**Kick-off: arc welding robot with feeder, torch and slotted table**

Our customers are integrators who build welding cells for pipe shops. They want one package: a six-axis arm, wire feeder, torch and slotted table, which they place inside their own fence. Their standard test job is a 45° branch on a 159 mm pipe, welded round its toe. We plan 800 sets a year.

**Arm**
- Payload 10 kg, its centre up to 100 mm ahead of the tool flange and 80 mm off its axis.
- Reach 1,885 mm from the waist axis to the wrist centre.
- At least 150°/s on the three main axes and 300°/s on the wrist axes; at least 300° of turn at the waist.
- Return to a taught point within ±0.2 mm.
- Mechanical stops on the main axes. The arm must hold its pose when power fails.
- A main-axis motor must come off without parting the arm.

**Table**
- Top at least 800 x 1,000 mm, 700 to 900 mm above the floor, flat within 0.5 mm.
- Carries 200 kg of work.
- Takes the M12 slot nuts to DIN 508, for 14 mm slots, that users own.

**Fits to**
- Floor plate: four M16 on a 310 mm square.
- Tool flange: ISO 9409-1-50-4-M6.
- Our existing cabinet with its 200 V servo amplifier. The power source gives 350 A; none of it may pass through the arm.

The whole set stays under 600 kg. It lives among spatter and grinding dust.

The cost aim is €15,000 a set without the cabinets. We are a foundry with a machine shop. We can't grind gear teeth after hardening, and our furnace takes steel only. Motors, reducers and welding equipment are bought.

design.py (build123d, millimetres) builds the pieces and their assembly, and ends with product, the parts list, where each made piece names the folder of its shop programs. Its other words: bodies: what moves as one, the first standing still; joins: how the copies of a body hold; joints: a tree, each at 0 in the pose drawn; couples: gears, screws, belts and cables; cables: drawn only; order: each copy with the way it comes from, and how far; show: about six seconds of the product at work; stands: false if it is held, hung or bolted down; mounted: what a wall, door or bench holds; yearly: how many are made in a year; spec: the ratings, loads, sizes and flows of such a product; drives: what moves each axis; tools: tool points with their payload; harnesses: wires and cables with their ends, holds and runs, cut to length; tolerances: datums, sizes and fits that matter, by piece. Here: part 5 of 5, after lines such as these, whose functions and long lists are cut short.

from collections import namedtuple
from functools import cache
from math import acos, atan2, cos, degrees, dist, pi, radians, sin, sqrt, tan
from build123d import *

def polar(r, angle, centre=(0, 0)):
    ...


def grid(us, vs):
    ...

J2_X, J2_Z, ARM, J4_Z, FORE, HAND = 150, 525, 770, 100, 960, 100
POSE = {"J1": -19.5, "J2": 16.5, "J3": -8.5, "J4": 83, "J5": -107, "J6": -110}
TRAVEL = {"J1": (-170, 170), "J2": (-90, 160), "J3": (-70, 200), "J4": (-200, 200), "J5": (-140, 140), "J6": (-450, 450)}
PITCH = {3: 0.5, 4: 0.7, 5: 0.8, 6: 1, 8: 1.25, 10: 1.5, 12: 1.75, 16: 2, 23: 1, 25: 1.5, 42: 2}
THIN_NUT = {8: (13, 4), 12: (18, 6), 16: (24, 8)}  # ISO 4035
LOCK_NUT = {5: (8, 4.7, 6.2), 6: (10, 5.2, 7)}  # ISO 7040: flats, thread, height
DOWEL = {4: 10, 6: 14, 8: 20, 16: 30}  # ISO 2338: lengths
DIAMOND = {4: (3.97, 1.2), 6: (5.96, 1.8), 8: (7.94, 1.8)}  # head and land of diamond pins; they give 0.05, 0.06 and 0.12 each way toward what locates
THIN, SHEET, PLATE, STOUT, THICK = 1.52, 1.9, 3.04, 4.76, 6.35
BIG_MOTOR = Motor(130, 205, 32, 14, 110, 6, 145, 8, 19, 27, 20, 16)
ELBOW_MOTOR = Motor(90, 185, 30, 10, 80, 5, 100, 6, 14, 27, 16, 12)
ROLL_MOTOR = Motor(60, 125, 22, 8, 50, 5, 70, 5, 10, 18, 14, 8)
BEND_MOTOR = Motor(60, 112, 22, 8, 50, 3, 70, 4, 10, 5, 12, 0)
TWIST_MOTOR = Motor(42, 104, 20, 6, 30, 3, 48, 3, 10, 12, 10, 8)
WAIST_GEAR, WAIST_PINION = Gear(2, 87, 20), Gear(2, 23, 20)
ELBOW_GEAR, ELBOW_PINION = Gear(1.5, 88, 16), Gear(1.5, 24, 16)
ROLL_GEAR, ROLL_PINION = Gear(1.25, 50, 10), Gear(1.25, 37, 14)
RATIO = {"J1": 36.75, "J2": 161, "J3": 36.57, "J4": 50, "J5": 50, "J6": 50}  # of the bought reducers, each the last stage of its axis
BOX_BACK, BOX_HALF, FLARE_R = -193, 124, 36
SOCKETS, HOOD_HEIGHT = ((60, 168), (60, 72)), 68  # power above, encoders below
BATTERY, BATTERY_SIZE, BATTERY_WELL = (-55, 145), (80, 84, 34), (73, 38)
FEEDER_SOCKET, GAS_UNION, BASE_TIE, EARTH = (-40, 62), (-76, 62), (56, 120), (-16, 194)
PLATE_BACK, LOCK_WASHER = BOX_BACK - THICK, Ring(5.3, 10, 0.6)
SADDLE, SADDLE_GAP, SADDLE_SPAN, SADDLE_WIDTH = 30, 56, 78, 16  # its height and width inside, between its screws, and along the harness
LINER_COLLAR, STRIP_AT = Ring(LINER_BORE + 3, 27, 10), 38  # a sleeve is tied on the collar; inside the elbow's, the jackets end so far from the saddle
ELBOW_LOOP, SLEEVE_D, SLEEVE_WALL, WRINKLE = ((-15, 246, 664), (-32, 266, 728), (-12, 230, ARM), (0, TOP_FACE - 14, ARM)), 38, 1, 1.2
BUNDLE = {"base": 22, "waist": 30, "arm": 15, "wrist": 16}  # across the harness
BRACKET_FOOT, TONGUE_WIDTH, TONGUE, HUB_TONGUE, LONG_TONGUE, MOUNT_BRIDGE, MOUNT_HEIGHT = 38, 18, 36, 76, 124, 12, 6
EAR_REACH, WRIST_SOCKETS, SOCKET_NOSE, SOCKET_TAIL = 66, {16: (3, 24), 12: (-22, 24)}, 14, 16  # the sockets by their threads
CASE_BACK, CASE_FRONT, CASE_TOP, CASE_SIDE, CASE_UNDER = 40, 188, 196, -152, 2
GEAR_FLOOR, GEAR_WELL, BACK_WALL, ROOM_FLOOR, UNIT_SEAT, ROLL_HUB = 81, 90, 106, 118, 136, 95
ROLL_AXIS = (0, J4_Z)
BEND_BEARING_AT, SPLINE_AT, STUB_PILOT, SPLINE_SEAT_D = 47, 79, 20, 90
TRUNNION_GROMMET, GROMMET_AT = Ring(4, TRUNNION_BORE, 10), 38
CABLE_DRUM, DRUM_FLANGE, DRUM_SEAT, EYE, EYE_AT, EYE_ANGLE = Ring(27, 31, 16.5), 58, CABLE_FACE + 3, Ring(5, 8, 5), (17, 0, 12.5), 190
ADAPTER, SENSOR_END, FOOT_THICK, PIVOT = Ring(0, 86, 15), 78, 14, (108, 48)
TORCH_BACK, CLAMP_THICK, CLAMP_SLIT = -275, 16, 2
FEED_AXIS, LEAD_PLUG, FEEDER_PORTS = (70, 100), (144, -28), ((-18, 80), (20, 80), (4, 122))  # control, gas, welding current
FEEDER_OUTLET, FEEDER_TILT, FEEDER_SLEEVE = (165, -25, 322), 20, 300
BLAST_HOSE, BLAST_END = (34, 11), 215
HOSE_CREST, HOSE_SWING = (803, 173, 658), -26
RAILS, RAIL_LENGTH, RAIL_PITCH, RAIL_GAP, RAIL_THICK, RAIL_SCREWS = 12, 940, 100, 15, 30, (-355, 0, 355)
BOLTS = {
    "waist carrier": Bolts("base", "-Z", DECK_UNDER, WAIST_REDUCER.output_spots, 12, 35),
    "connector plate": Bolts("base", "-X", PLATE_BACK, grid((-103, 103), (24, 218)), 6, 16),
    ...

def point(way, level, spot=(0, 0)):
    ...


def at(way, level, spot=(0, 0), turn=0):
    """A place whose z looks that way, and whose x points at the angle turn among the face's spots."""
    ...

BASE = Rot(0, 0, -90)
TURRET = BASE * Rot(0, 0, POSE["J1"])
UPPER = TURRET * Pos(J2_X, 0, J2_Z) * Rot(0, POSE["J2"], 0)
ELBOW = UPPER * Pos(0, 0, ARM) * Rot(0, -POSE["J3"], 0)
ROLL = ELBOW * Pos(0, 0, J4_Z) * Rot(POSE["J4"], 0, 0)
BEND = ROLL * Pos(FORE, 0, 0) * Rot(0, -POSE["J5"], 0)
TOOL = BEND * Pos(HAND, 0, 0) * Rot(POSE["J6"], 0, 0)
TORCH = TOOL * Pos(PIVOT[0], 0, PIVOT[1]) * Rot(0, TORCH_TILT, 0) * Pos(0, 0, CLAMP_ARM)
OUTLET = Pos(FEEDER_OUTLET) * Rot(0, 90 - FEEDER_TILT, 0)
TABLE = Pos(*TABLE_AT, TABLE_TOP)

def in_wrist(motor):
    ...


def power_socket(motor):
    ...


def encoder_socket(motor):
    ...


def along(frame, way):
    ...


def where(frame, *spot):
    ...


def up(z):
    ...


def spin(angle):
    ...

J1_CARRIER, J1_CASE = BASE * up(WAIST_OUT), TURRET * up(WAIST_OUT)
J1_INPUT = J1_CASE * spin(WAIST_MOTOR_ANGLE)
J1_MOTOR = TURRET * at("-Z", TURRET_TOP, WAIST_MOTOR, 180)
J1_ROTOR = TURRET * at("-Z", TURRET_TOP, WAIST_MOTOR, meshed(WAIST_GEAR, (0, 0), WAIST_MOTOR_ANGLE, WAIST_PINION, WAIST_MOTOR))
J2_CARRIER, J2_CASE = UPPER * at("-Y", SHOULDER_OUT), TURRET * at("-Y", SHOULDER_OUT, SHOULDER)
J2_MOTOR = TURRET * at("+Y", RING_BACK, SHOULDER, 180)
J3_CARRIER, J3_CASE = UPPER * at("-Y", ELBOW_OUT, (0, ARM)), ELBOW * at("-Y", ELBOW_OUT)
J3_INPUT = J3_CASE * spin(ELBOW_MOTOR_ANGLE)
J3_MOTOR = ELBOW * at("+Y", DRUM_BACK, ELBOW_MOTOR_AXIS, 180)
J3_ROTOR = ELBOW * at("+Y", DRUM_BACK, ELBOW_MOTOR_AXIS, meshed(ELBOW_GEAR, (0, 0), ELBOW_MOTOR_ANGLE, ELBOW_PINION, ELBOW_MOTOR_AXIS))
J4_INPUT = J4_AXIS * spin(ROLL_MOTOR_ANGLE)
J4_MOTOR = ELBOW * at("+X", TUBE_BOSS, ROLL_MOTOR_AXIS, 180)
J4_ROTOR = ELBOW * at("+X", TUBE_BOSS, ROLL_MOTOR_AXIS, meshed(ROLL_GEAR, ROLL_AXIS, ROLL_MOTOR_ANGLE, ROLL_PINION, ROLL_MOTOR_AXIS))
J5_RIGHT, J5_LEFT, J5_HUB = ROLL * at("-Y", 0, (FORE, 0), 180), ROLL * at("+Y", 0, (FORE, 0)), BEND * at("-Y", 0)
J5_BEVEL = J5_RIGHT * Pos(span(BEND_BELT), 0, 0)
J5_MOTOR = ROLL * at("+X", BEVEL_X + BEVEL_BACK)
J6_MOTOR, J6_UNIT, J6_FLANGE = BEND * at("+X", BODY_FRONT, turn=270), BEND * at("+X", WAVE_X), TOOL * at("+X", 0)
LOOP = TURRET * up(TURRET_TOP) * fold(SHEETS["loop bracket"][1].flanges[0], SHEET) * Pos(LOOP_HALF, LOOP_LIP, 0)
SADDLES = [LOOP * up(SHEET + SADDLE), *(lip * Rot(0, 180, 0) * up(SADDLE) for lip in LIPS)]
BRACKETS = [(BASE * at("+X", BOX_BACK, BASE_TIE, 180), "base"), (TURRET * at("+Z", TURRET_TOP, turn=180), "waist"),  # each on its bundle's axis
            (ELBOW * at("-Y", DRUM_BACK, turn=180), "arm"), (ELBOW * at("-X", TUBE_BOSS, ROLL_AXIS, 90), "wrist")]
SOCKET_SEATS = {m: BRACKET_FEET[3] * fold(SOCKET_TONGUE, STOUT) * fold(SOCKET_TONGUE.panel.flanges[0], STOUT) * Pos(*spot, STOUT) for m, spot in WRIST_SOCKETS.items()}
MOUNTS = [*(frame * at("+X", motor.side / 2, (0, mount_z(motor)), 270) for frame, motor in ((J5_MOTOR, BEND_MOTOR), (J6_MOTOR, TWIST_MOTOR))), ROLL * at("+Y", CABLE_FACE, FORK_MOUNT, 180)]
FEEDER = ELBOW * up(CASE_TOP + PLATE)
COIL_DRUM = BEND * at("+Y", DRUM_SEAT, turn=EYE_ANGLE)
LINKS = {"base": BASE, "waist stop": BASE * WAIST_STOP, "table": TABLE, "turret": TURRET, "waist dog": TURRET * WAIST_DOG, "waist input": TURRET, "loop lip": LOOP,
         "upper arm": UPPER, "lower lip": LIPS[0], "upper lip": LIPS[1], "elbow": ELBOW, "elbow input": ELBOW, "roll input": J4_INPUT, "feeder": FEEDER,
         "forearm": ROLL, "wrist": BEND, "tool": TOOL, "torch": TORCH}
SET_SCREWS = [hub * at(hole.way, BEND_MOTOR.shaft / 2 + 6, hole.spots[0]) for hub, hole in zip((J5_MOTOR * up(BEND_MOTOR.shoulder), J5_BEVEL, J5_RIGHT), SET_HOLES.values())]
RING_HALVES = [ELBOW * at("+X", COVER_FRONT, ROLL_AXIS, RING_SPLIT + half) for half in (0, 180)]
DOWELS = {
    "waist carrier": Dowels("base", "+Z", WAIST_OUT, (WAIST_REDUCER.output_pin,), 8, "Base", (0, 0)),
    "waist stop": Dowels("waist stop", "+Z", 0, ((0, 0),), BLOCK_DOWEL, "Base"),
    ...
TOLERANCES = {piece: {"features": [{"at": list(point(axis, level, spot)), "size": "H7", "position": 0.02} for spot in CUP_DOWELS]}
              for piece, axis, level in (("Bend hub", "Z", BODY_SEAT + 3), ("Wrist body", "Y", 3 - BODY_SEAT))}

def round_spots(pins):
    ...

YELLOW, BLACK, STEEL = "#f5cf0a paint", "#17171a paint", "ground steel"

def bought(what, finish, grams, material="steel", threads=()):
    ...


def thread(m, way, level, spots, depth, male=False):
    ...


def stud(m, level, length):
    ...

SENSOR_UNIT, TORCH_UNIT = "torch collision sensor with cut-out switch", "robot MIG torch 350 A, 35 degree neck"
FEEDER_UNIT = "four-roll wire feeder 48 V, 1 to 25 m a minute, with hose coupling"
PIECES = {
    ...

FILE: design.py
    **{f"Diamond pin {d}x{DOWEL[d]}": bought(f"diamond locating pin {d} f6 x {DOWEL[d]}, relieved head {DIAMOND[d][0]}, hardened and ground", STEEL, grams)
       for d, grams in zip(DIAMOND, (0.8, 2.6, 6.3))},
    "Sensor body": bought(SENSOR_UNIT, "aluminium", 480, "aluminium"),
    "Sensor cap": bought(SENSOR_UNIT, BLACK, 130, "aluminium", thread(5, "+Z", SENSOR_END, BOLTS["torch foot"].spots, 11)),
    "Sensor switch": bought(SENSOR_UNIT, "black plastic", 20, "PA6"),
    "Torch body": bought(TORCH_UNIT, "aluminium", 420, "brass"),
    "Torch handle": bought(TORCH_UNIT, "#2b3040 plastic", 300, "PA6-GF30"),
    "Torch hose support": bought(TORCH_UNIT, "#7a7a80 paint", 180),
    "Torch neck": bought(TORCH_UNIT, "aluminium", 220, "copper"),
    "Diffuser": bought(TORCH_UNIT, "brass", 30, "brass"),
    "Contact tip": bought(TORCH_UNIT, "copper", 11, "copper"),
    "Nozzle insulator": bought(TORCH_UNIT, "#d8d4c8 plastic", 5, "ceramic"),
    "Nozzle": bought(TORCH_UNIT, "chrome", 60, "copper"),
    "Feeder foot": bought(FEEDER_UNIT, BLACK, 600, "aluminium"),
    "Feeder motor": bought(FEEDER_UNIT, BLACK, 2000),
    "Feeder drive": bought(FEEDER_UNIT, "#85858d plastic", 1900, "PA6-GF30", [
        *thread(5, "-Y", -48, BOLTS["feeder motor"].spots, 13), *thread(23, "+Z", 56, [LEAD_PLUG], 8, True),
        {"male": True, "d": 42, "pitch": PITCH[42], "from": where(up(-CASE_TOP - PLATE) * OUTLET, 0, 0, 10), "to": where(up(-CASE_TOP - PLATE) * OUTLET, 0, 0, 22)}]),
    "Hose sleeve": bought(FEEDER_UNIT, "#2c2d31 plastic", 400, "PA6", thread(42, "-Z", 10, [(0, 0)], 13) + thread(8, "+Z", BLAST_END, [BLAST_HOSE], 9)),
    "Blast nipple": bought("self-closing coupling nipple, bore 5", "brass", 28, "brass", stud(8, 0, 8)),
    "Slot nut": bought("slot nut DIN 508, 14 x 45, M12", "blackened steel", 85, threads=thread(12, "+Z", -7, [(0, 0)], 16)),
    "Levelling foot": bought("levelling foot M16, base 80, for anchoring", "zinc steel", 520, threads=stud(16, 100, 72)),
    "Grip clamp": bought("toggle grip clamp for slotted tables", "zinc steel", 1500),  # its links are drawn as one piece, locked past centre
    "Main pipe": {**bought("steel pipe 159 x 4, the customer's work", "#c3c1c6 paint", 6100), "prop": True},
    "Branch pipe": {**bought("steel pipe 152.4 x 4, coped at 45 degrees, the customer's work", "#b9b9c0 paint", 3100), "prop": True},
    **{f"Nut M{m}": {"bought": f"ISO4035 M{m}"} for m in THIN_NUT},
    **{f"Lock nut M{m}": {"bought": f"ISO7040 M{m}"} for m in LOCK_NUT},
    **{f"Screw M{m}x{length}": {"bought": f"ISO4762 M{m}x{length}", "finish": "blackened steel"} for *_, m, length in BOLTS.values()},
    "Screw M8x30": {"bought": "ISO4762 M8x30", "finish": "zinc steel"},
}


def one(*names):
    return [name if name[0] == "@" or name.rpartition("-")[2].isdigit() else f"{name}-1" for name in names]


def some(name, last, first=1):
    return [f"{name}-{k}" for k in range(first, last + 1)]


def screw_names(name):
    bolts, earlier = BOLTS[name], list(BOLTS.values())[:list(BOLTS).index(name)]
    before = sum(len(b.spots) for b in earlier if (b.m, b.length) == (bolts.m, bolts.length))
    return some(f"Screw M{bolts.m}x{bolts.length}", before + len(bolts.spots), before + 1)


def dowel_names(name):
    pins, earlier = DOWELS[name], list(DOWELS.values())[:list(DOWELS).index(name)]
    like, size = [p for p in earlier if p.d == pins.d], f"{pins.d}x{DOWEL[pins.d]}"
    plain, relieved = sum(len(round_spots(p)) for p in like), sum(bool(p.about) for p in like)
    return some(f"Dowel {size}", plain + len(round_spots(pins)), plain + 1) + some(f"Diamond pin {size}", relieved + bool(pins.about), relieved + 1)


def fasteners_on(*links):
    return [copy for sets, names in ((BOLTS, screw_names), (DOWELS, dowel_names)) for name in sets if sets[name].link in links for copy in names(name)]


def stator(name, k=1):
    return [f"{name} motor {part}-{k}" for part in ("stator", "brake", "encoder")]


def case(name):
    return [*one(f"{name} reducer case", f"{name} oil seal"), *some(f"{name} main bearing", 2)]


def rings(name, k=1):
    return [f"{name} bearing inner ring-{k}", f"{name} bearing outer ring-{k}"]


# ---- Mechanism
BODIES = {
    "base": one("Base"),
    "turret": one("Turret", *case("Waist"), *case("Shoulder"), "Waist O-ring", "Shoulder O-ring", "Waist gear bearing outer ring", "Waist tube seal", *stator("Main"), *stator("Main", 2),
                  "Turret cover", "Eye bolt", "Loop bracket", "Saddle-1", "Saddle liner-1", *some("Lock nut M5", 2), "Cable bracket", "Stop block-2", "Shoulder buffer", *some("Grease nipple", 2),
                  *some("Main motor O-ring", 2), *fasteners_on("turret", "waist dog", "loop lip")),
    "waist input": one("Waist reducer input", "Waist gear", "Waist gear bearing inner ring", *fasteners_on("waist input")),
    "waist rotor": one("Main motor rotor-1", "Waist pinion", "Nut M16-1"),
    "shoulder rotor": one("Main motor rotor-2", "Shoulder reducer input", "Nut M16-2"),
    "upper arm": one("Upper arm", "Shoulder reducer carrier", "Elbow reducer carrier", "Shoulder plate", "Elbow plate", "Shoulder pad", "Elbow tube", "Arm cover", "Saddle-2", "Saddle-3",
                     *some("Lock nut M5", 6, 3), *some("Saddle liner", 3, 2), *some("Elbow pad", 2), "Seal bolt", *some("Small seal bolt", 2), *some("Outlet O-ring", 4, 2),
                     "Elbow carrier O-ring", "Elbow cable bush", "Elbow sleeve", *fasteners_on("upper arm", "lower lip", "upper lip")),
    "elbow": one("Elbow housing", *case("Elbow"), "Elbow O-ring", "Elbow gear bearing outer ring", "Elbow tube seal", *stator("Elbow"), *stator("Roll"), "Roll motor O-ring", "Roll O-ring",
                 "Roll reducer case", "Roll tube", "Grommet", "Spindle bearing outer ring", "Bearing retainer", "Spindle oil seal", "Gear cover", *some("Seal ring", 2), "Hood", "Guard", "Buffer",
                 *some("Grease nipple", 4, 3), *some("Grease plug", 3, 2), "Feeder bracket", "Feeder foot", "Feeder motor", "Feeder drive", "Hose sleeve", "Blast nipple", "Torch lead plug", "Hub bracket",
                 "Socket bracket", "Wrist power socket", "Wrist signal socket", "Nut M16-7", "Nut M12-3", "Elbow motor O-ring", *some("Lock nut M6", 4), *fasteners_on("elbow", "feeder")),
    "elbow input": one("Elbow reducer input", "Elbow gear", "Elbow gear bearing inner ring", *fasteners_on("elbow input")),
    "elbow rotor": one("Elbow motor rotor", "Elbow pinion", "Nut M12"),
    "roll input": one("Roll reducer input", "Roll gear", *fasteners_on("roll input")),
    "roll rotor": one("Roll motor rotor", "Roll pinion", "Nut M8-1"),
    "forearm": one("Forearm", "Spindle", "Roll flange", "Roll reducer output", "Cable cover", "Gear lid", *stator("Bend"), "Bevel case", *some("Washer", 4), "Bend belt", "Spline seat",
                   "Bend circular spline", "Spline cap", "Input bearing outer ring", "Bend bearing outer ring", "Trunnion bearing outer ring", "Tie mount-1", "Tie mount-3",
                   "Spindle bearing inner ring", "Roll tube seal", *fasteners_on("forearm")),
    "bend rotor": one("Bend motor rotor", "Bevel pinion", "Set screw-1"),
    "bevel output": one("Bevel wheel", "Bevel pulley", "Set screw-2"),
    "bend input": one("Bend wave generator", "Bend pulley", "Set screw-3", "Input bearing inner ring", "Pilot bearing inner ring"),
    "wrist": one("Wrist body", "Bend hub", "Bend spacer", "Bend flexspline", "Trunnion", "Bend bearing inner ring", "Trunnion bearing inner ring", "Pilot bearing outer ring", "Motor plate",
                 *stator("Twist"), "Circular spline", "Crossed roller bearing", "Twist oil seal", "Tie mount-2", "Cable drum", "Trunnion grommet", *fasteners_on("wrist")),
    "twist rotor": one("Twist motor rotor", "Wave generator", "Nut M8-2"),
    "tool": one("Tool flange", "Flexspline", "Adapter", *some("Washer M6", 4), "Sensor body", "Sensor cap", "Sensor switch", "Torch foot", "Torch clamp", "Washer M8", "Torch body",
                "Torch handle", "Torch hose support", "Torch neck", "Diffuser", "Contact tip", "Nozzle insulator", "Nozzle", *fasteners_on("tool", "torch")),
}


def hinge(name, on, moves, frame, way="+Z"):
    joint = {"name": name, "type": "hinge", "on": on, "moves": moves, "at": where(frame, 0, 0, 0), "axis": along(frame, way)}
    return {**joint, "range": [end - POSE[name] for end in TRAVEL[name]]} if name in TRAVEL else joint

JOINTS = [
    hinge("J1", "base", "turret", TURRET), hinge("J2", "turret", "upper arm", UPPER, "+Y"), hinge("J3", "upper arm", "elbow", ELBOW, "-Y"),
    hinge("J4", "elbow", "forearm", ROLL, "+X"), hinge("J5", "forearm", "wrist", BEND, "-Y"), hinge("J6", "wrist", "tool", TOOL, "+X"),
    *(hinge(body, on, body, frame) for body, on, frame in (
        ("waist input", "turret", J1_INPUT), ("waist rotor", "turret", J1_ROTOR), ("shoulder rotor", "turret", J2_MOTOR), ("elbow input", "elbow", J3_INPUT),
        ("elbow rotor", "elbow", J3_ROTOR), ("roll input", "elbow", J4_INPUT * up(UNIT_SEAT)), ("roll rotor", "elbow", J4_ROTOR), ("bend input", "forearm", J5_RIGHT * up(SPLINE_AT)),
        ("bevel output", "forearm", J5_BEVEL), ("bend rotor", "forearm", J5_MOTOR), ("twist rotor", "wrist", J6_MOTOR))),
]


def geared(follows, drive, ratio, *between, unit=False):
    return {"follows": follows, "drive": drive, "ratio": ratio, "between": one(*between), **({"unit": True} if unit else {})}


def belted(follows, drive, belt, *between):
    return {"follows": follows, "drive": drive, "between": one(*between), "belt": f"{belt}-1"}


COUPLES = [
    geared("waist input", "J1", -RATIO["J1"], "Waist reducer input", "Waist reducer carrier", unit=True),
    geared("waist rotor", "waist input", WAIST_GEAR.teeth / WAIST_PINION.teeth, "Waist pinion", "Waist gear"),
    geared("shoulder rotor", "J2", RATIO["J2"], "Shoulder reducer input", "Shoulder reducer carrier", unit=True),
    geared("elbow input", "J3", -RATIO["J3"], "Elbow reducer input", "Elbow reducer carrier", unit=True),
    geared("elbow rotor", "elbow input", ELBOW_GEAR.teeth / ELBOW_PINION.teeth, "Elbow pinion", "Elbow gear"),
    geared("roll input", "J4", -RATIO["J4"], "Roll reducer input", "Roll reducer output", unit=True),
    geared("roll rotor", "roll input", -ROLL_GEAR.teeth / ROLL_PINION.teeth, "Roll pinion", "Roll gear"),
    geared("bend input", "J5", -RATIO["J5"], "Bend wave generator", "Bend flexspline", unit=True),
    belted("bevel output", "bend input", "Bend belt", "Bevel pulley", "Bend pulley"),
    geared("bend rotor", "bevel output", 1, "Bevel pinion", "Bevel wheel", unit=True),
    geared("twist rotor", "J6", -RATIO["J6"], "Wave generator", "Flexspline", unit=True),
]
DRIVES = [{"joint": joint, "by": [f"{motor} motor stator-{k}", f"{motor} motor rotor-{k}"], "rated": rated, "peak": peak, "speed": speed, "brake": True}
          for joint, motor, k, rated, peak, speed in (("J1", "Main", 1, 850, 2400, 165), ("J2", "Main", 2, 1078, 2690, 165), ("J3", "Elbow", 1, 410, 1020, 175),
                                                      ("J4", "Roll", 1, 58, 150, 350), ("J5", "Bend", 1, 45, 110, 340), ("J6", "Twist", 1, 14, 34, 520))]
# Seals, bushes and dowels are oversize as sold, and are drawn at their nominal sizes
# Unless noted, outer bearing rings are pressed; inner rings are pushed on ground seats with retaining compound
PRESSED = [
    ("Waist tube", "Base"), ("Elbow tube", "Upper arm"), ("Roll tube", "Elbow housing"), ("Waist tube seal", "Turret"), ("Elbow tube seal", "Elbow housing"),
    ("Spindle oil seal", "Gear cover"), ("Waist cable bush", "Waist tube"), ("Elbow cable bush", "Elbow tube"), ("Grommet", "Roll tube"),
    ("Roll tube seal", "Roll flange"), ("Trunnion grommet", "Trunnion"), ("Spindle bearing inner ring", "Roll flange"),  # its outer ring slides in, and the retainer clamps it
    ("Trunnion bearing inner ring", "Trunnion"),  # pressed on at the bench; its outer ring slides into the prong
    ("Bend bearing inner ring", "Bend hub"),  # its outer ring slides into the other prong
    *((copy, pins.piece) for name, pins in DOWELS.items() for copy in dowel_names(name)[:len(round_spots(pins))]),
    *(pair for name, shaft, housing in (
        ("Waist gear", "Waist gear", "Turret"), ("Elbow gear", "Elbow gear", "Elbow housing"),
        ("Pilot", "Bend wave generator", "Bend hub"), ("Input", "Bend wave generator", "Spline cap")) for pair in zip(rings(name), (shaft, housing))),
]
GLUED = [
    ("Trunnion bearing outer ring", "Forearm"),  # anaerobic retaining compound of medium strength, so that the ring does not creep in the aluminium
    ("Bend bearing outer ring", "Forearm"),  # the same, so that it stays on its shoulder when the wrist is warm
    *((dowel_names(name)[-1], pins.piece) for name, pins in DOWELS.items() if pins.about),  # diamond pins, turned to their place before the retaining compound sets
    ("Cable drum", "Trunnion"), ("Waist pad-1", "Stop block"), ("Waist pad-2", "Stop block"), ("Shoulder pad", "Upper arm"), ("Elbow pad-1", "Upper arm"), ("Elbow pad-2", "Upper arm"),
]
WELDED = [("Branch pipe", "Main pipe"), *((f"Bearer-{b}", f"Cross beam-{c}") for b, c in grid((1, 2, 3), (1, 2))),  # the branch is tacked, the frame MIG welded
          *zip(some("Bearer strip", 3), some("Bearer", 3)),
          *(pair for k in range(1, 5) for pair in ((f"Leg-{k}", f"Cross beam-{2 - k % 2}"), (f"Foot plate-{k}", f"Leg-{k}")))]
JOINS = [[*one(*pair), how] for how, pairs in (("press", PRESSED), ("glue", GLUED), ("weld", WELDED), ("clamp", [("Torch body", "Torch clamp")]),
                                              ("tie", [("Elbow sleeve", "Saddle liner-3")])) for pair in pairs]


# ---- Order of assembly
# Every screw in a tapped hole and every pinion nut takes threadlocker, which also seals the holes that open into grease
# Gear cover, gear lid and spline cap are bedded in liquid gasket
# J1 to J3 and the gears of J4 are greased through their nipples with the outlets open, the cup set of J5 as it is fitted; the other wrist units come greased
def put(frame, way, travel, *names):
    return {"put": one(*names), "from": along(frame, way), "travel": travel}


def fasten(name):
    return put(LINKS[BOLTS[name].link], BOLTS[name].way, BOLTS[name].length + 35, *screw_names(name))


def fasten_round_forearm(name, centre=(0, 0)):
    """Each screw comes in from the side, and then goes along the tube."""
    b = BOLTS[name]
    frames = [LINKS[b.link] * at(b.way, 0, turn=degrees(atan2(v - centre[1], u - centre[0]))) for u, v in b.spots]
    return [{"put": [copy], "path": [[length * c for c in along(frame, way)] for way, length in (("+Z", b.length + 35), ("+X", 120))]} for frame, copy in zip(frames, screw_names(name))]


def pin(name):
    return put(LINKS[DOWELS[name].link], DOWELS[name].way, 40, *dowel_names(name))


def group(name, first, *steps):
    return {"group": name, "steps": [{"put": one(*first)}, *steps]}


def motor(name, k=1):
    return [*stator(name, k), f"{name} motor rotor-{k}"]


def motor_group(joint, name, k, frame, pinion, nut):
    return group(f"{joint} motor", motor(name, k), put(frame, "+Z", 70, f"{name} motor O-ring-{k}"), put(frame, "+Z", 60, pinion), put(frame, "+Z", 30, nut))


def hollow_drive(name, frame):
    return group(f"{name.lower()} drive", [*case(name), f"{name} reducer carrier", f"{name} reducer input"], put(frame, "+Z", 60, f"{name} O-ring"),
                 put(frame, "+Z", 40, f"{name} gear"), fasten(f"{name.lower()} gear"), put(frame, "+Z", 30, *rings(f"{name} gear")))


ORDER = [
    {"put": one("Base")}, put(BASE, "+Z", 40, "Waist tube"), pin("waist carrier"), pin("waist stop"), put(BASE, "+Z", 30, "Stop block-1"), fasten("waist stop"),
    put(BASE, "+Z", 40, *some("Waist pad", 2)), put(BASE, "-Z", 30, "Waist cable bush"), put(BASE, "+Z", 150, "Carrier O-ring", "Outlet O-ring-1"),
    put(BASE, "-Y", 30, "Grease plug-1"), hollow_drive("Waist", J1_CASE),
    group("turret", ["Turret"], put(TURRET, "-Z", 90, "Waist tube seal"), pin("waist case"), pin("waist dog"), put(TURRET, "-Z", 90, "@waist drive"), fasten("waist case"),
          put(TURRET, "-Z", 80, "Stop block-2"), fasten("waist dog")),
    put(BASE, "+Z", 160, "@turret"), fasten("waist carrier"),  # the base stands on a trestle that is open below
    motor_group("waist", "Main", 1, J1_ROTOR, "Waist pinion", "Nut M16-1"), put(TURRET, "+Z", 300, "@waist motor"), fasten("waist motor"),
    group("shoulder drive", [*case("Shoulder"), "Shoulder reducer carrier"], put(J2_CASE, "+Z", 60, "Shoulder O-ring")),
    pin("shoulder case"), put(TURRET, "+Y", 200, "@shoulder drive"), fasten("shoulder case"),
    motor_group("shoulder", "Main", 2, J2_MOTOR, "Shoulder reducer input", "Nut M16-2"), put(TURRET, "-Y", 220, "@shoulder motor"), fasten("shoulder motor"),
    put(TURRET, "+Z", 40, "Eye bolt", "Shoulder buffer", "Grease nipple-1"), fasten("shoulder buffer"), put(TURRET, "-Y", 30, "Grease nipple-2"),
    group("upper arm", ["Upper arm"], put(UPPER, "-Y", 40, "Elbow tube"), pin("shoulder hub"), pin("elbow hub"), put(UPPER, "-Y", 130, *some("Outlet O-ring", 4, 2), "Elbow carrier O-ring"),
          put(UPPER, "-Y", 40, "Shoulder pad", *some("Elbow pad", 2)), put(UPPER, "+Y", 70, "Elbow cable bush", "Seal bolt", *some("Small seal bolt", 2))),
    put(UPPER, "+Y", 120, "@upper arm"), put(UPPER, "+Y", 30, "Shoulder plate"), fasten("shoulder hub"),
    hollow_drive("Elbow", J3_CASE),
    group("elbow", ["Elbow housing"], put(ELBOW, "+Y", 100, "Elbow tube seal"), pin("elbow case"), put(ELBOW, "+Y", 100, "@elbow drive"), fasten("elbow case"),
          put(ELBOW, "+Y", 50, "Buffer", "Grease plug-2"), fasten("elbow buffer"), put(ELBOW, "+X", 130, "Roll tube"), pin("gear cover"), put(ELBOW, "-Y", 30, "Grease nipple-3"),
          put(ELBOW, "-X", 40, "Grease nipple-4", "Grease plug-3")),
    put(ELBOW, "-Y", 140, "@elbow"), put(UPPER, "+Y", 30, "Elbow plate"), fasten("elbow hub"),
    motor_group("elbow", "Elbow", 1, J3_ROTOR, "Elbow pinion", "Nut M12"), put(ELBOW, "-Y", 240, "@elbow motor"), fasten("elbow motor"),
    group("roll drive", ["Roll reducer case", "Roll reducer output", "Roll reducer input"], put(ELBOW, "-X", 50, "Roll O-ring"), put(ELBOW, "-X", 20, "Roll gear"), fasten("roll gear")),
    put(ELBOW, "+X", 120, "@roll drive"), fasten("roll unit"),
    group("roll flange", ["Roll flange"], put(ROLL, "+X", 30, "Roll tube seal"), put(ROLL, "+X", 30, *rings("Spindle"))),
    put(ROLL, "+X", 40, "@roll flange"), put(ELBOW, "+X", 30, "Bearing retainer"), fasten("bearing retainer"), fasten("roll flange"),
    motor_group("roll", "Roll", 1, J4_ROTOR, "Roll pinion", "Nut M8-1"), put(ELBOW, "-X", 120, "@roll motor"), fasten("roll motor"),
    group("gear cover", ["Gear cover"], put(ELBOW, "+X", 20, "Spindle oil seal")),
    group("forearm", ["Spindle"], pin("spindle"), put(ROLL, "+X", 30, "@gear cover"), put(ROLL, "+X", 30, "Forearm"), fasten("spindle")),
    put(ROLL, "+X", 40, "@forearm"), *fasten_round_forearm("spindle flange"), *(put(half, "-X", 150, f"Seal ring-{k}") for k, half in enumerate(RING_HALVES, 1)),
    *fasten_round_forearm("seal ring", ROLL_AXIS), fasten("gear cover"), fasten("cover blank"),
    group("trunnion", ["Trunnion"], put(ROLL, "-Y", 40, *rings("Trunnion"))),
    put(ROLL, "+X", 160, "Wrist body"), put(ROLL, "+Y", 40, "@trunnion"), fasten("trunnion"), put(ROLL, "+Y", 30, "Trunnion grommet"),
    put(ROLL, "+Y", 20, "Cable drum"), put(ROLL, "-Y", 40, "Bend spacer"), put(ROLL, "-Y", 30, *rings("Bend")),
    group("bend hub", ["Bend hub"], put(ROLL, "-Y", 20, *rings("Pilot")), pin("bend hub"), pin("bend cup")), put(ROLL, "-Y", 50, "@bend hub"),
    put(ROLL, "-Y", 30, "Spline seat"), put(ROLL, "-Y", 50, "Bend flexspline"), fasten("bend hub"), put(ROLL, "-Y", 30, "Bend circular spline"), put(ROLL, "-Y", 60, "Bend wave generator"),
    group("spline cap", ["Spline cap"], put(ROLL, "+Y", 20, *rings("Input"))), put(ROLL, "-Y", 30, "@spline cap"), fasten("bend spline"),
    group("bend drive", ["Bevel case", "Bevel wheel", "Bevel pinion"], put(ROLL, "-X", 40, *motor("Bend")), fasten("bend motor"), put(SET_SCREWS[0], "+Z", 40, "Set screw-1"),
          put(ROLL, "+Y", 20, "Tie mount-1"), fasten("bend mount")),
    put(ROLL, "+Y", 160, "@bend drive"), put(ROLL, "-Y", 50, *some("Washer", 4)), fasten("bevel box"), put(ROLL, "-Y", 30, "Bevel pulley", "Bend pulley"),
    *(put(SET_SCREWS[k - 1], "+Z", 40, f"Set screw-{k}") for k in (2, 3)), {"put": one("Bend belt"), "in_place": "threaded"},  # the gearbox is then drawn back to tension it, and tightened
    put(ROLL, "-Y", 50, "Gear lid"), fasten("gear lid"), put(ROLL, "+Y", 20, "Tie mount-3"), fasten("fork mount"),
    put(TURRET, "+Z", 40, "Cable bracket"), fasten("waist bracket"), put(ELBOW, "-Y", 40, "Hub bracket"), fasten("hub bracket"),
    group("wrist sockets", ["Socket bracket"], put(ELBOW, "-X", 30, "Wrist power socket", "Wrist signal socket"), put(ELBOW, "+X", 20, "Nut M16-7", "Nut M12-3")),
    put(ELBOW, "-X", 60, "Grommet"), put(ELBOW, "-X", 40, "@wrist sockets"), fasten("spindle bracket"),
    group("twist drive", ["Motor plate"], put(BEND, "-X", 40, *motor("Twist")), fasten("twist motor"), put(BEND, "+X", 30, "Wave generator"), put(BEND, "+X", 20, "Nut M8-2"),
          put(BEND, "+X", 40, "Circular spline", "Flexspline", "Crossed roller bearing", "Twist oil seal"), fasten("wave unit"), put(BEND, "-Z", 20, "Tie mount-2"), fasten("twist mount")),
    pin("motor plate"), put(BEND, "+X", 130, "@twist drive"), fasten("motor plate"),
    group("tool flange", ["Tool flange"], pin("flange"), pin("adapter")), put(TOOL, "+X", 20, "@tool flange"), fasten("flange"),
    group("feeder bracket", ["Feeder bracket"], put(ELBOW, "+Z", 50, "Feeder foot"), fasten("feeder"), put(ELBOW, "-Z", 20, *some("Lock nut M6", 4))),
    put(ELBOW, "+Z", 30, "@feeder bracket"), fasten("feeder bracket"),
    group("feed rolls", ["Feeder drive"], put(ELBOW, "-Z", 60, "Torch lead plug")), put(ELBOW, "+Z", 160, "@feed rolls"),
    put(ELBOW, "-Y", 50, "Feeder motor"), fasten("feeder motor"), put(ELBOW * OUTLET, "+Z", 30, "Hose sleeve"), put(ELBOW * OUTLET, "+Z", 20, "Blast nipple"),
    put(TURRET, "+Z", 40, "Loop bracket"), fasten("loop bracket"),
    group("connector plate", ["Connector plate"], put(BASE, "-X", 30, "Power socket", "Socket", "Battery box", "Feeder socket", "Gas union"), fasten("sockets"), fasten("battery box"),
          fasten("feeder socket"), put(BASE, "+X", 30, "Nut M12-2", "Long bracket-1", "Earth lock washer"), fasten("base bracket"), fasten("earth")),
    put(BASE, "-X", 150, "@connector plate"), fasten("connector plate"),
    put(LOOP, "+Z", 40, "Saddle liner-1"), put(LOOP, "+Z", 40, "Saddle-1"), put(LOOP, "+Y", 30, *some("Lock nut M5", 2)), fasten("loop lip"),
    group("arm cover", ["Arm cover"], *(step for k, lip in ((2, "lower lip"), (3, "upper lip")) for step in (
        put(LINKS[lip], "-Z", 30, f"Saddle liner-{k}"), put(LINKS[lip], "-Z", 40, f"Saddle-{k}"), fasten(lip), put(LINKS[lip], "-Z", 20, *some("Lock nut M5", 2 * k, 2 * k - 1))))),
    put(UPPER, "+Y", 50, "@arm cover"), fasten("arm cover"), {"put": one("Elbow sleeve"), "in_place": "tied"}, put(TURRET, "+Z", 280, "Turret cover"), fasten("turret cover"),
    put(ROLL, "+Y", 30, "Cable cover"), fasten("cable cover"), put(ELBOW, "-Z", 60, "Guard"), fasten("guard"), put(ELBOW, "-X", 220, "Hood"), fasten("hood"), fasten("hood tab"),
    put(TOOL, "+X", 20, "Adapter"), put(TOOL, "+X", 20, *some("Washer M6", 4)), fasten("adapter"), put(TOOL, "+X", 20, "Sensor body", "Sensor cap", "Sensor switch"), fasten("sensor"),
    group("torch foot", ["Torch foot"], pin("torch foot"), pin("torch pivot")), put(TOOL, "+X", 20, "@torch foot"), fasten("torch foot"),
    group("torch clamp", ["Torch clamp"], pin("torch")), put(TOOL, "-Y", 40, "@torch clamp"), put(TOOL, "-Y", 20, "Washer M8"), fasten("torch pivot"),
    put(TORCH, "-X", 90, "Torch body", "Torch handle", "Torch hose support"), fasten("torch pinch"),
    put(BASE, "-X", 40, "Power plug", "Controller plug"), put(BASE, "-X", 20, *some("Cable gland", 2)),
    group("table", some("Cross beam", 2), put(TABLE, "-Z", 30, *some("Leg", 4)), put(TABLE, "-Z", 30, *some("Foot plate", 4)), put(TABLE, "+Z", 30, *some("Bearer", 3)),
          put(TABLE, "+Z", 30, *some("Bearer strip", 3)), *(group(f"foot {k}", [f"Levelling foot-{k}"], put(TABLE, "+Z", 70, f"Nut M16-{k + 2}")) for k in range(1, 5)),
          *(put(TABLE, "-Z", 80, f"@foot {k}") for k in range(1, 5)),
          put(TABLE, "+Z", 20, *some("Rail shim", len(BOLTS["rails"].spots))), put(TABLE, "+Z", 30, *some("Rail", RAILS)), fasten("rails"),
          put(TABLE, "-X", 350, *(f"Slot nut-{k}" for k in (1, 3, 5, 6))), put(TABLE, "+X", 420, *(f"Slot nut-{k}" for k in (2, 4, 7))),
          put(TABLE, "+Z", 30, *some("Spacer", 4), "Angle stop"), put(TABLE, "+Z", 30, *some("Flat stop", 4)), put(TABLE, "+Z", 20, *some("Washer M12", 5)), fasten("stops"), fasten("angle stop"),
          put(TABLE, "+Z", 150, "Main pipe"), put(TABLE, "+Z", 50, *some("Grip clamp", 2)), fasten("clamps"), put(TABLE, "+Z", 100, "Branch pipe")),
    put(TABLE, "+X", 900, "@table"), put(TABLE, "+Y", 150, "Torch neck", "Diffuser", "Contact tip", "Nozzle insulator", "Nozzle"),  # the neck goes on along its axis with the arm raised
]


# ---- Wiring but for the sleeved loops at shoulder and elbow and the torch's lines
# The controller and the welding power source, with their breakers and a fuse for each rail, stand in cabinets of their own and are left out
#   200 V three-phase, from the six-axis amplifier: 11 A each for J1 and J2, 5 A for J3, 2.8 A, 2.3 A and 1.3 A for J4 to J6; power socket, one cable a motor.
#   J1 and J2 draw 31 A and 28 A at their peaks, and have the 40 A contacts, pins 1 to 6; the other phases and the brakes have those of 10 A, pins 7 to 30.
#   90 V DC, from the amplifier's brake output: 0.3 A a brake, two cores of each motor's cable.
#   5 V DC, 0.3 A an encoder, and its serial pair to the servo card: signal socket, one screened cable an encoder. The long lines to J5 and J6 have
#   0.25 mm2 and lose under 4%. Each screen is earthed at the signal socket; those of J5 and J6 go on through the metal shells of the plugs at the elbow.
#   6 V, from the four cells in the base: a pair of wires for each encoder, double-crimped with its battery cores in the signal socket.
#   Earth: a core to each motor, and a lug on the connector plate, from the power socket's earth terminals, here its pins 31 to 37, and a core to the feeder from the feeder socket
#   48 V DC, 3 A for the feeder's motor, 24 V for its gas valve and 5 V for its tachometer, from the welding power source: feeder socket.
#   Welding current, to 350 A: from the pin on the feeder's back through hose, neck and tip to the arc, and through the work into the rails. The power source's
#   two leads, of which one hangs free to that pin and one is clamped to a rail, are left out with it
#   Shielding gas: gas union, hose, the feeder's valve, torch hose and nozzle. The wire comes from a drum, by the user's conduit, into the feeder's inlet.
#   The torch's collision switch guards the torch only: it runs through hose, torch lead and the screened feeder cable to an isolated input of its own.
#   The stop buttons and the gate switch lie in two channels that do not enter the arm; their contactors cut the amplifier's supply and close all six brakes.
POWER = (("U", "black"), ("V", "brown"), ("W", "grey"), ("PE", "green-yellow"), ("BK+", "red"), ("BK-", "blue"))
SIGNAL = (("+5V", "red"), ("0V", "black"), ("+6V", "orange"), ("0VB", "brown"), ("D+", "white"), ("D-", "green"))
FEED = (("+48V", "red", 3), ("48V return", "black", 3), ("PE", "green-yellow", 0), ("Valve+", "yellow", 0.3), ("Valve-", "blue", 0.3), ("Arc sense", "violet", 0.02),
        ("Tacho 5V", "orange", 0.1), ("Tacho 0V", "brown", 0.1), ("Tacho A", "white", 0.02), ("Tacho B", "green", 0.02), ("Crash 1", "grey", 0.05), ("Crash 2", "pink", 0.05))
MOTOR_LINES = {1: (3.5, 11), 2: (3.5, 11), 3: (0.75, 5), 4: (0.5, 2.8), 5: (0.34, 2.3), 6: (0.34, 1.3)}  # mm2, amps
BRAKE_CORE = 0.5  # mm2, in the cables of J1 and J2
POWER_PINS = sorted(grid(MOTOR_LINES, dict(POWER)), key=lambda line: (line[1] == "PE", line[0] > 2 or line[1] not in "UVW"))
PAIRED, THIN_CABLE = ("D+", "D-"), 4  # across the thin-walled ETFE cables, which bear the elbow's twist


def cores(axis, kind):
    amps = {"PE": 0, "BK+": 0.3, "BK-": 0.3, "+5V": 0.3, "0V": 0.3, **dict.fromkeys("UVW", MOTOR_LINES[axis][1])}
    return [(net if net[0] in "P+0" else f"J{axis} {net}", pin, colour, amps.get(net, 0.02)) for pin, (net, colour) in enumerate(kind, 1)]


def cable(axis, kind, start, end, before_start=0, before_end=0):
    size, finer, jacket = f"6x{MOTOR_LINES[axis][0]}" if kind is POWER else f"6x{0.25 if axis > 4 else 0.14} screened", {}, {}
    if kind is POWER and axis < 3:  # its thin brake cores lie in the gaps between the others
        finer, jacket = dict.fromkeys((5, 6), f" {BRAKE_CORE} mm2"), {"d": 10.5}
    elif start == "signal" and axis > 2:
        size, finer, jacket = "6x0.25 screened", dict.fromkeys((3, 4, 5, 6), " 0.14 mm2"), {"d": THIN_CABLE}
    return {"kind": f"{size} robot cable", **jacket, "from": start, "to": end, "cores": [
        [net, str(before_start + pin), str(before_end + pin), colour + finer.get(pin, ""), amps] for net, pin, colour, amps in cores(axis, kind)]}


def bared(axis):
    """From the power socket to the start of a motor cable's jacket: its cores as loose wires."""
    return [[net, f"power.{POWER_PINS.index((axis, POWER[pin - 1][0])) + 1}", f"waist strip.{6 * (axis - 1) + pin}",
             f"{BRAKE_CORE if axis < 3 and pin > 4 else MOTOR_LINES[axis][0]} mm2 600 V PTFE flex {colour}", amps] for net, pin, colour, amps in cores(axis, POWER)]


def stripped(jacketed, to, before=0):
    """Beyond the end of a cable's jacket: its cores as loose wires, and its data lines as thin pairs, whose screens are spliced to the cable's."""
    size = jacketed["kind"].split()[0].partition("x")[2] + (" mm2" if "screened" in jacketed["kind"] else " mm2 600 V")
    lines = [[net, pin, str(before + k), colour, amps] for k, (net, _, pin, colour, amps) in enumerate(jacketed["cores"], 1)]
    data = [line for line in lines if line[0].endswith(PAIRED)]
    return {"wires": [[net, f"strip.{a}", f"{to}.{b}", f"{size} PTFE flex {colour}", amps] for net, a, b, colour, amps in lines if not net.endswith(PAIRED)],
            "cables": [jacketed, *({"kind": "2x0.08 screened twisted pair robot cable", "d": 2.2, "from": "strip", "to": to, "cores": data[k:k + 2]} for k in range(0, len(data), 2))]}


def end(on, by, mouth, **more):
    return {"on": on, "by": by, "at": where(mouth, 0, 0, 0), "out": along(mouth, "+Z"), **({} if "exit" in more else {"row": along(mouth, "+Y")}), **more}


def motor_ends(axis, name, k, frame, motor, plugs, exits=(None, None)):
    mouths = (frame * power_socket(motor), frame * encoder_socket(motor))
    parts = ("stator", "stator" if in_wrist(motor) else "encoder")
    return {f"J{axis}{line}": end(f"{name} motor {part}-{k}", plug, mouth, keyed="by its length and label", **({"exit": exit} if exit else {}))
            for line, part, plug, mouth, exit in zip("MP", parts, plugs, mouths, exits)}


def hold(frame, way, **how):
    return {**how, "at": where(frame, 0, 0, 0), "along": along(frame, way)}


def led(frame, *spots):
    return [where(frame, *spot) for spot in spots]


def sleeved(cover, *via):
    return {"via": list(via), "cover": cover}


WRIST_PLUGS = {"wristM": ("Wrist power socket-1", "M17 12", SOCKET_SEATS[16]), "wristP": ("Wrist signal socket-1", "M12 12", SOCKET_SEATS[12])}
LOOP_SLEEVE = "grey sleeve"  # of spatter-proof cloth, loose on the shoulder's loop; it is drawn tight
# The jackets of the motor cables begin under the turret's tie: their cores cross the waist loose, in a braid
SOCKET_LINES = ((POWER, "waist strip", "M"), (SIGNAL, "signal", "P"))
ELBOW_PLUGS = ((3, "J3", 0), (4, "J4", 0), (5, "wrist", 0), (6, "wrist", 6))  # each axis, and the pins before its own
# The jackets of the motor cables end behind the top saddle. The loose lines, 15 across, are tied with J3 at mid-travel, and so take 475 degrees a metre
# on its axis at most; the gas hose and the thin-walled cables of encoders and feeder bear 500, and the single cores over 2,000
OVER_ELBOW = [stripped(cable(axis, POWER, "waist strip", "strip", 6 * (axis - 1), 6 * (axis - 1)), f"{plug}M", before) for axis, plug, before in ELBOW_PLUGS]
FEED_CORES = [[net, str(pin), str(pin), colour + " 0.34 mm2" * (pin <= 3), amps] for pin, (net, colour, amps) in enumerate(FEED, 1)]
OVER_BEND = [stripped(cable(6, kind, f"wrist{line}", "strip", 6, 6 * (kind is SIGNAL)), f"J6{line}") for kind, _, line in SOCKET_LINES]
BEND_COIL = [point("Y", DRUM_SEAT + 5 + 7.5 * k / 13, polar(28 - 6 * (k / 13) ** 4, 39.5 * k - 100, (FORE, 0))) for k in range(14)]
ARM_HARNESS = {
    "name": "Arm", "after": "@connector plate",
    "ends": {
        # The sockets are wired on the bench, and the harness is threaded up the arm before their plate is screwed on
        "power": end("Power plug-1", "heavy-duty 38", BASE * at("+X", PLATE_BACK + 12, SOCKETS[0]), drawn="Power socket-1", keyed="coding pins", after="Power plug-1"),
        "signal": end("Controller plug-1", "heavy-duty 42", BASE * at("+X", PLATE_BACK + 12, SOCKETS[1]), drawn="Socket-1", amps=10, keyed="coding pins", after="Controller plug-1"),
        "battery": end("Battery box-1", "Micro-Fit 2x6", BASE * at("+X", PLATE_BACK + BATTERY_WELL[1], BATTERY)),
        "earth": end("Earth lock washer-1", "ring M5", BASE * Pos(BOX_BACK + LOCK_WASHER.width, *EARTH) * at("+Y", 0, turn=90)),
        "weld": end("Connector plate-1", "M23 12", BASE * at("+X", PLATE_BACK + 12, FEEDER_SOCKET), drawn="Feeder socket-1"),
        "gas": end("Gas union-1", "fitting", BASE * at("+X", PLATE_BACK + 22, GAS_UNION)),
        **motor_ends(1, "Main", 1, J1_MOTOR, BIG_MOTOR, ("M23 6", "M12 8"), (along(TURRET, "+Y"), along(TURRET * spin(20), "+Y"))),
        **motor_ends(2, "Main", 2, J2_MOTOR, BIG_MOTOR, ("M23 6", "M12 8"), (along(TURRET, "+Y"), along(TURRET * Rot(60, 0, 0), "+Y"))),
        **motor_ends(3, "Elbow", 1, J3_MOTOR, ELBOW_MOTOR, ("M17 7", "M12 8"), (along(ELBOW, "+Z"),) * 2),
        **motor_ends(4, "Roll", 1, J4_MOTOR, ROLL_MOTOR, ("M17 7", "M12 8"), (along(ELBOW, "-Z"),) * 2),
        **{name: end(socket, plug, seat * up(SOCKET_NOSE)) for name, (socket, plug, seat) in WRIST_PLUGS.items()},
        "feeder": end("Feeder drive-1", "M23 12", FEEDER * at("-X", -24, FEEDER_PORTS[0])),
        "valve": end("Feeder drive-1", "fitting", FEEDER * at("-X", -24, FEEDER_PORTS[1])),
        "waist strip": hold(BRACKETS[1][0], "+Z", by="strip", body="turret"),
        "strip": hold(SADDLES[2] * Pos(0, STRIP_AT, -SADDLE / 2), "+Y", by="strip", body="upper arm"),
    },
    "holds": {
        "base": hold(BRACKETS[0][0] * up(LONG_TONGUE - 10), "+Z", tie="Long bracket-1"),
        "waist": hold(BRACKETS[1][0] * up(TONGUE - 10), "+Z", tie="Cable bracket-1"),
        **{name: hold(saddle * up(-SADDLE / 2), "+Y", by=f"Saddle liner-{k}") for k, (name, saddle) in enumerate(zip(("loop", "low", "high"), SADDLES), 1)},
        "hub": hold(BRACKETS[2][0] * up(HUB_TONGUE - 10), "+Z", tie="Hub bracket-1"),
    },
    "runs": [
        ["power", 126, "base"], ["signal", 126, "base"], ["weld", 175, "base"], ["gas", 198, "base"], sleeved("twisted", "battery", 175, "base"),
        ["earth", 185, "base"],
        sleeved("braid", "base", 590, *led(BASE, (0, 70, 110), (75, 35, 95), (70, -35, 105), (10, -55, 145), (-8, -10, 220), (0, 0, 300)), "waist strip"),  # a loose loop that hangs clear of the floor
        ["waist strip", TONGUE - 10, "waist"],
        ["waist", 335, *led(TURRET, (-10, 15, 520), (-70, 10, 550), (-135, -25, 540)), "J1M"],
        ["waist", 310, *led(TURRET, (-5, -10, 520), (-50, -15, 565), (-112, -40, 572)), "J1P"],
        ["waist", 240, *led(TURRET, (10, -20, 485), (42, -75, 522)), "J2M"],
        ["waist", 345, *led(TURRET, (5, -25, 500), (50, -80, 560), (70, -150, 575)), "J2P"],
        sleeved("ties", "waist", 315, *led(TURRET, (-12, -8, 475), (-48, -5, 500), (-73, 30, 478), (-75, 75, 440)), "loop"),
        sleeved(LOOP_SLEEVE, "loop", 650, *led(TURRET, (-50, 205, 350), (30, 255, 335), (125, 265, 400), (175, 260, 520), (200, 240, 630)), "low"),
        sleeved("ties", "low", 430, *led(UPPER, (0, 175.5, 300), (0, 175.5, 480)), "high"),
        ["high", STRIP_AT, "strip"],
        ["strip", 505, *led(UPPER, *ELBOW_LOOP, (0, 60, ARM)), "hub"],
        sleeved("braid", "hub", 125, *led(ELBOW, (-22, -98, -6)), "J3M"),
        ["hub", 175, *led(ELBOW, (-10, -120, -2)), "J3P"],
        sleeved("braid", "hub", 150, "J4M"),
        ["hub", 160, "J4P"],
        sleeved("braid", "hub", 295, *led(ELBOW, (-35, -95, 16), (-130, -75, 25), (-159, -22, 62)), "wristM"),
        ["hub", 285, *led(ELBOW, (-30, -100, 10), (-110, -100, 48), (-142, -55, 72)), "wristP"],
        sleeved("braid", "hub", 485, *led(ELBOW, (-45, -92, 0), (-150, -95, 50), (-165, -55, 170), (-135, -20, 260)), "feeder"),
        ["hub", 550, *led(ELBOW, (-45, -78, -8), (-150, -40, 20), (-160, 10, 150), (-100, 18, 262)), "valve"],
    ],
    "wires": [["PE", f"power.{len(POWER_PINS) + 1}", "earth.1", "4 mm2 green-yellow"],
              *([net, f"battery.{axis + 6 * k}", f"signal.{6 * (axis - 1) + pin}", f"AWG26 {colour}", amps]
                for axis in MOTOR_LINES for k, (net, pin, colour, amps) in enumerate(cores(axis, SIGNAL)[2:4])),
              *(wire for axis in MOTOR_LINES for wire in bared(axis)), *(wire for line in OVER_ELBOW for wire in line["wires"])],
    "cables": [
        *(cable(axis, kind, socket, f"J{axis}{line}", 6 * (axis - 1)) for axis in (1, 2) for kind, socket, line in SOCKET_LINES),
        *(cable(axis, SIGNAL, "signal", f"{plug}P", 6 * (axis - 1), before) for axis, plug, before in ELBOW_PLUGS),
        *(lead for line in OVER_ELBOW for lead in line["cables"]),
        *({"kind": f"{size} robot cable", "d": THIN_CABLE, "from": "weld", "to": "feeder", "cores": lines} for size, lines in (("6x0.14", FEED_CORES[:6]), ("6x0.14 screened", FEED_CORES[6:]))),
        {"kind": "PU hose 4x2.5", "d": 4, "from": "gas", "to": "valve"},
    ],
}
WRIST_HARNESS = {
    "name": "Wrist", "after": "@wrist sockets",
    "ends": {
        **{name: end("Socket bracket-1", plug, seat * at("-Z", -SOCKET_TAIL), drawn=socket, fitted_in_place=True) for name, (socket, plug, seat) in WRIST_PLUGS.items()},
        **motor_ends(5, "Bend", 1, J5_MOTOR, BEND_MOTOR, ("Micro-Fit 2x3", "Nano-Fit 2x3")),
        **motor_ends(6, "Twist", 1, J6_MOTOR, TWIST_MOTOR, ("Micro-Fit 2x3", "DF11 2x3")),
        "strip": hold(ROLL * Pos(860, 66.5, 0), "+X", by="strip", body="forearm"),  # loose cores and a thin screened pair cross the bend axis
    },
    "holds": {
        "spindle": hold(BRACKETS[3][0] * up(TONGUE - 10), "-Z", tie="Socket bracket-1"),
        "drum": hold(COIL_DRUM * Pos(EYE_AT), "+Y", by="Cable drum-1"),
        "trunnion": hold(BEND * Pos(0, GROMMET_AT + TRUNNION_GROMMET.width / 2, 0), "-Y", by="Trunnion grommet-1"),
        **{name: hold(mount * Pos(MOUNT_BRIDGE, 0, MOUNT_HEIGHT + r), "+X", tie=f"Tie mount-{k}")
           for k, (name, mount, r) in enumerate(zip(("bend", "twist", "fork"), MOUNTS, (BUNDLE["wrist"] / 2, 2.5, 2.5)), 1)},
    },
    "runs": [
        ["wristM", 84, "spindle"], ["wristP", 91, "spindle"],
        sleeved("braid", "spindle", 720, *led(ROLL, (210, 0, 0), (450, 0, 0), (620, 22, 0), (672, 36, 0)), "bend"),
        ["bend", 43, "J5M"], ["bend", 44, "J5P"],
        ["bend", 155, *led(ROLL, (772, 52, 0)), "strip", 33, "fork"],
        sleeved("braid", "fork", 333, *led(ROLL, *BEND_COIL), "drum", 63, *led(COIL_DRUM, (13, -10, 12.5), (2, -11, 9), (-2, -4, 1)), "trunnion"),
        sleeved("braid", "trunnion", 115, *led(BEND, (-14, 25.5, 0), (-43, 25, -16), (-49, 10, -30)), "twist"),
        ["twist", 45, "J6M"], ["twist", 45, "J6P"],
    ],
    "wires": [wire for line in OVER_BEND for wire in line["wires"]],
    "cables": [cable(5, POWER, "wristM", "J5M"), cable(5, SIGNAL, "wristP", "J5P"), *(lead for line in OVER_BEND for lead in line["cables"])],
}
TORCH_LEAD = {
    "name": "Torch lead", "after": "Hose sleeve-1",
    "ends": {"hose": end("Hose sleeve-1", "lead", ELBOW * OUTLET * Pos(26, 0, 130) * Rot(0, 115, 0)),
             "feeder": end("Feeder drive-1", "M23 6", FEEDER * at("-Y", LEAD_PLUG[1] - 20, (LEAD_PLUG[0], 27)), drawn="Torch lead plug-1")},
    "runs": [["hose", 325, *led(ELBOW, (280, -60, 262), (225, -118, 232), (160, -105, 232)), "feeder"]],
    "cables": [{"kind": "2x0.75 cable", "d": 7, "from": "hose", "to": "feeder", "cores": [[net, str(pin), str(pin), colour, amps] for pin, (net, colour, amps) in enumerate(FEED[-2:], 1)]}],
}
SENSOR_LEAD = {
    "name": "Sensor lead", "after": "Torch handle-1",
    "ends": {"switch": end("Sensor body-1", "M8 3", TOOL * at("+Y", 39, (46, 0)), exit=along(TOOL * Rot(0, -45, 0), "+X")),
             "handle": end("Torch handle-1", "M8 3", TORCH * at("+Y", 27, (-45, 0)), exit=along(TORCH * Rot(0, 60, 0), "+X"))},
    "runs": [["switch", 158, *led(TOOL, (100, 56, 70)), "handle"]],
    "cables": [{"kind": "2x0.25 cable", "from": "switch", "to": "handle", "cores": TORCH_LEAD["cables"][0]["cores"]}],
}
HARNESSES = [ARM_HARNESS, WRIST_HARNESS, TORCH_LEAD, SENSOR_LEAD]
# The torch hose is a Bowden conduit for the welding wire, with the current and the gas round it. It is cut to 1,000 between sleeve and spring, and arches freely:
# nothing holds its crest. On bends of three diameters the seam's end takes 875 of it, and J5 at its lowest 970
# J4 to J6 have the bare robot's ranges; with this hose fitted, the program keeps the torch within half a turn each way
HOSE = {"d": 35, "finish": "#24272c rubber", "through": [
    ["elbow", where(ELBOW * OUTLET, 0, 0, FEEDER_SLEEVE), along(ELBOW * OUTLET, "+Z")], ["elbow", where(ELBOW, *HOSE_CREST), along(ELBOW * spin(HOSE_SWING), "+X")],
    ["tool", where(TORCH, TORCH_BACK - 5, 0, 0), along(TORCH, "+X")], ["tool", where(TORCH, -146, 0, 0), along(TORCH, "+X")]]}

LIFT, ASIDE = (1, -2, -3, -2, -2, -4), (-12.5, -11.5, 3.5, 0, 0, 0)
SEAM = [(28.2, -21.4, -1, -83.8, 42.4, -32.2), (24.5, -16.4, 5.4, -70.4, 32.9, -32.2), (22.5, -11.8, 10.9, -63.3, 25.5, -18.4), (21.1, -8.5, 14.4, -58.2, 22, 3.1),
        (20.3, -5.9, 17.1, -55.4, 20.6, 20.8), (19.8, -2.7, 20.3, -54.3, 18.4, 37.8), (19.6, 2.2, 25.4, -54.3, 12.8, 57.1), (18.9, 8.3, 31.3, -53, 4.5, 74.3),
        (17.4, 14.7, 36.4, -48, -5, 87.8)]


def move(angles, seconds, **how):
    return {"move": dict(zip(POSE, angles)), "seconds": seconds, **how}


SHOW = [move(LIFT, 0.2), move(ASIDE, 0.3), move((17, -22, 17, -43, 7, 0), 0.5), move(SEAM[0], 0.5), *(move(angles, 0.3, steady=True) for angles in SEAM[1:]),
        move((10, -36, 5, -73, 143, 50), 1), move(ASIDE, 1), move(LIFT, 0.3), move((0,) * 6, 0.2)]

product = {
    "name": "Six-axis arc welding robot with slotted table",
    "yearly": 800,  # an estimate
    "pieces": PIECES,
    "bodies": BODIES,
    "joins": JOINS,
    "tolerances": TOLERANCES,
    "joints": JOINTS,
    "couples": COUPLES,
    "drives": DRIVES,
    "tools": [{"on": "Tool flange-1", "at": where(TOOL, 0, 0, 0), "payload_kg": 10}],
    "harnesses": HARNESSES,
    "cables": [HOSE],
    "order": ORDER,
    "show": SHOW,
    "stands": False,
    "mounted": ["Base-1", *some("Levelling foot", 4)],  # floor anchors and the cell's safety fence are left out
    "spec": {"grams": 538000, "volts": 200},
}
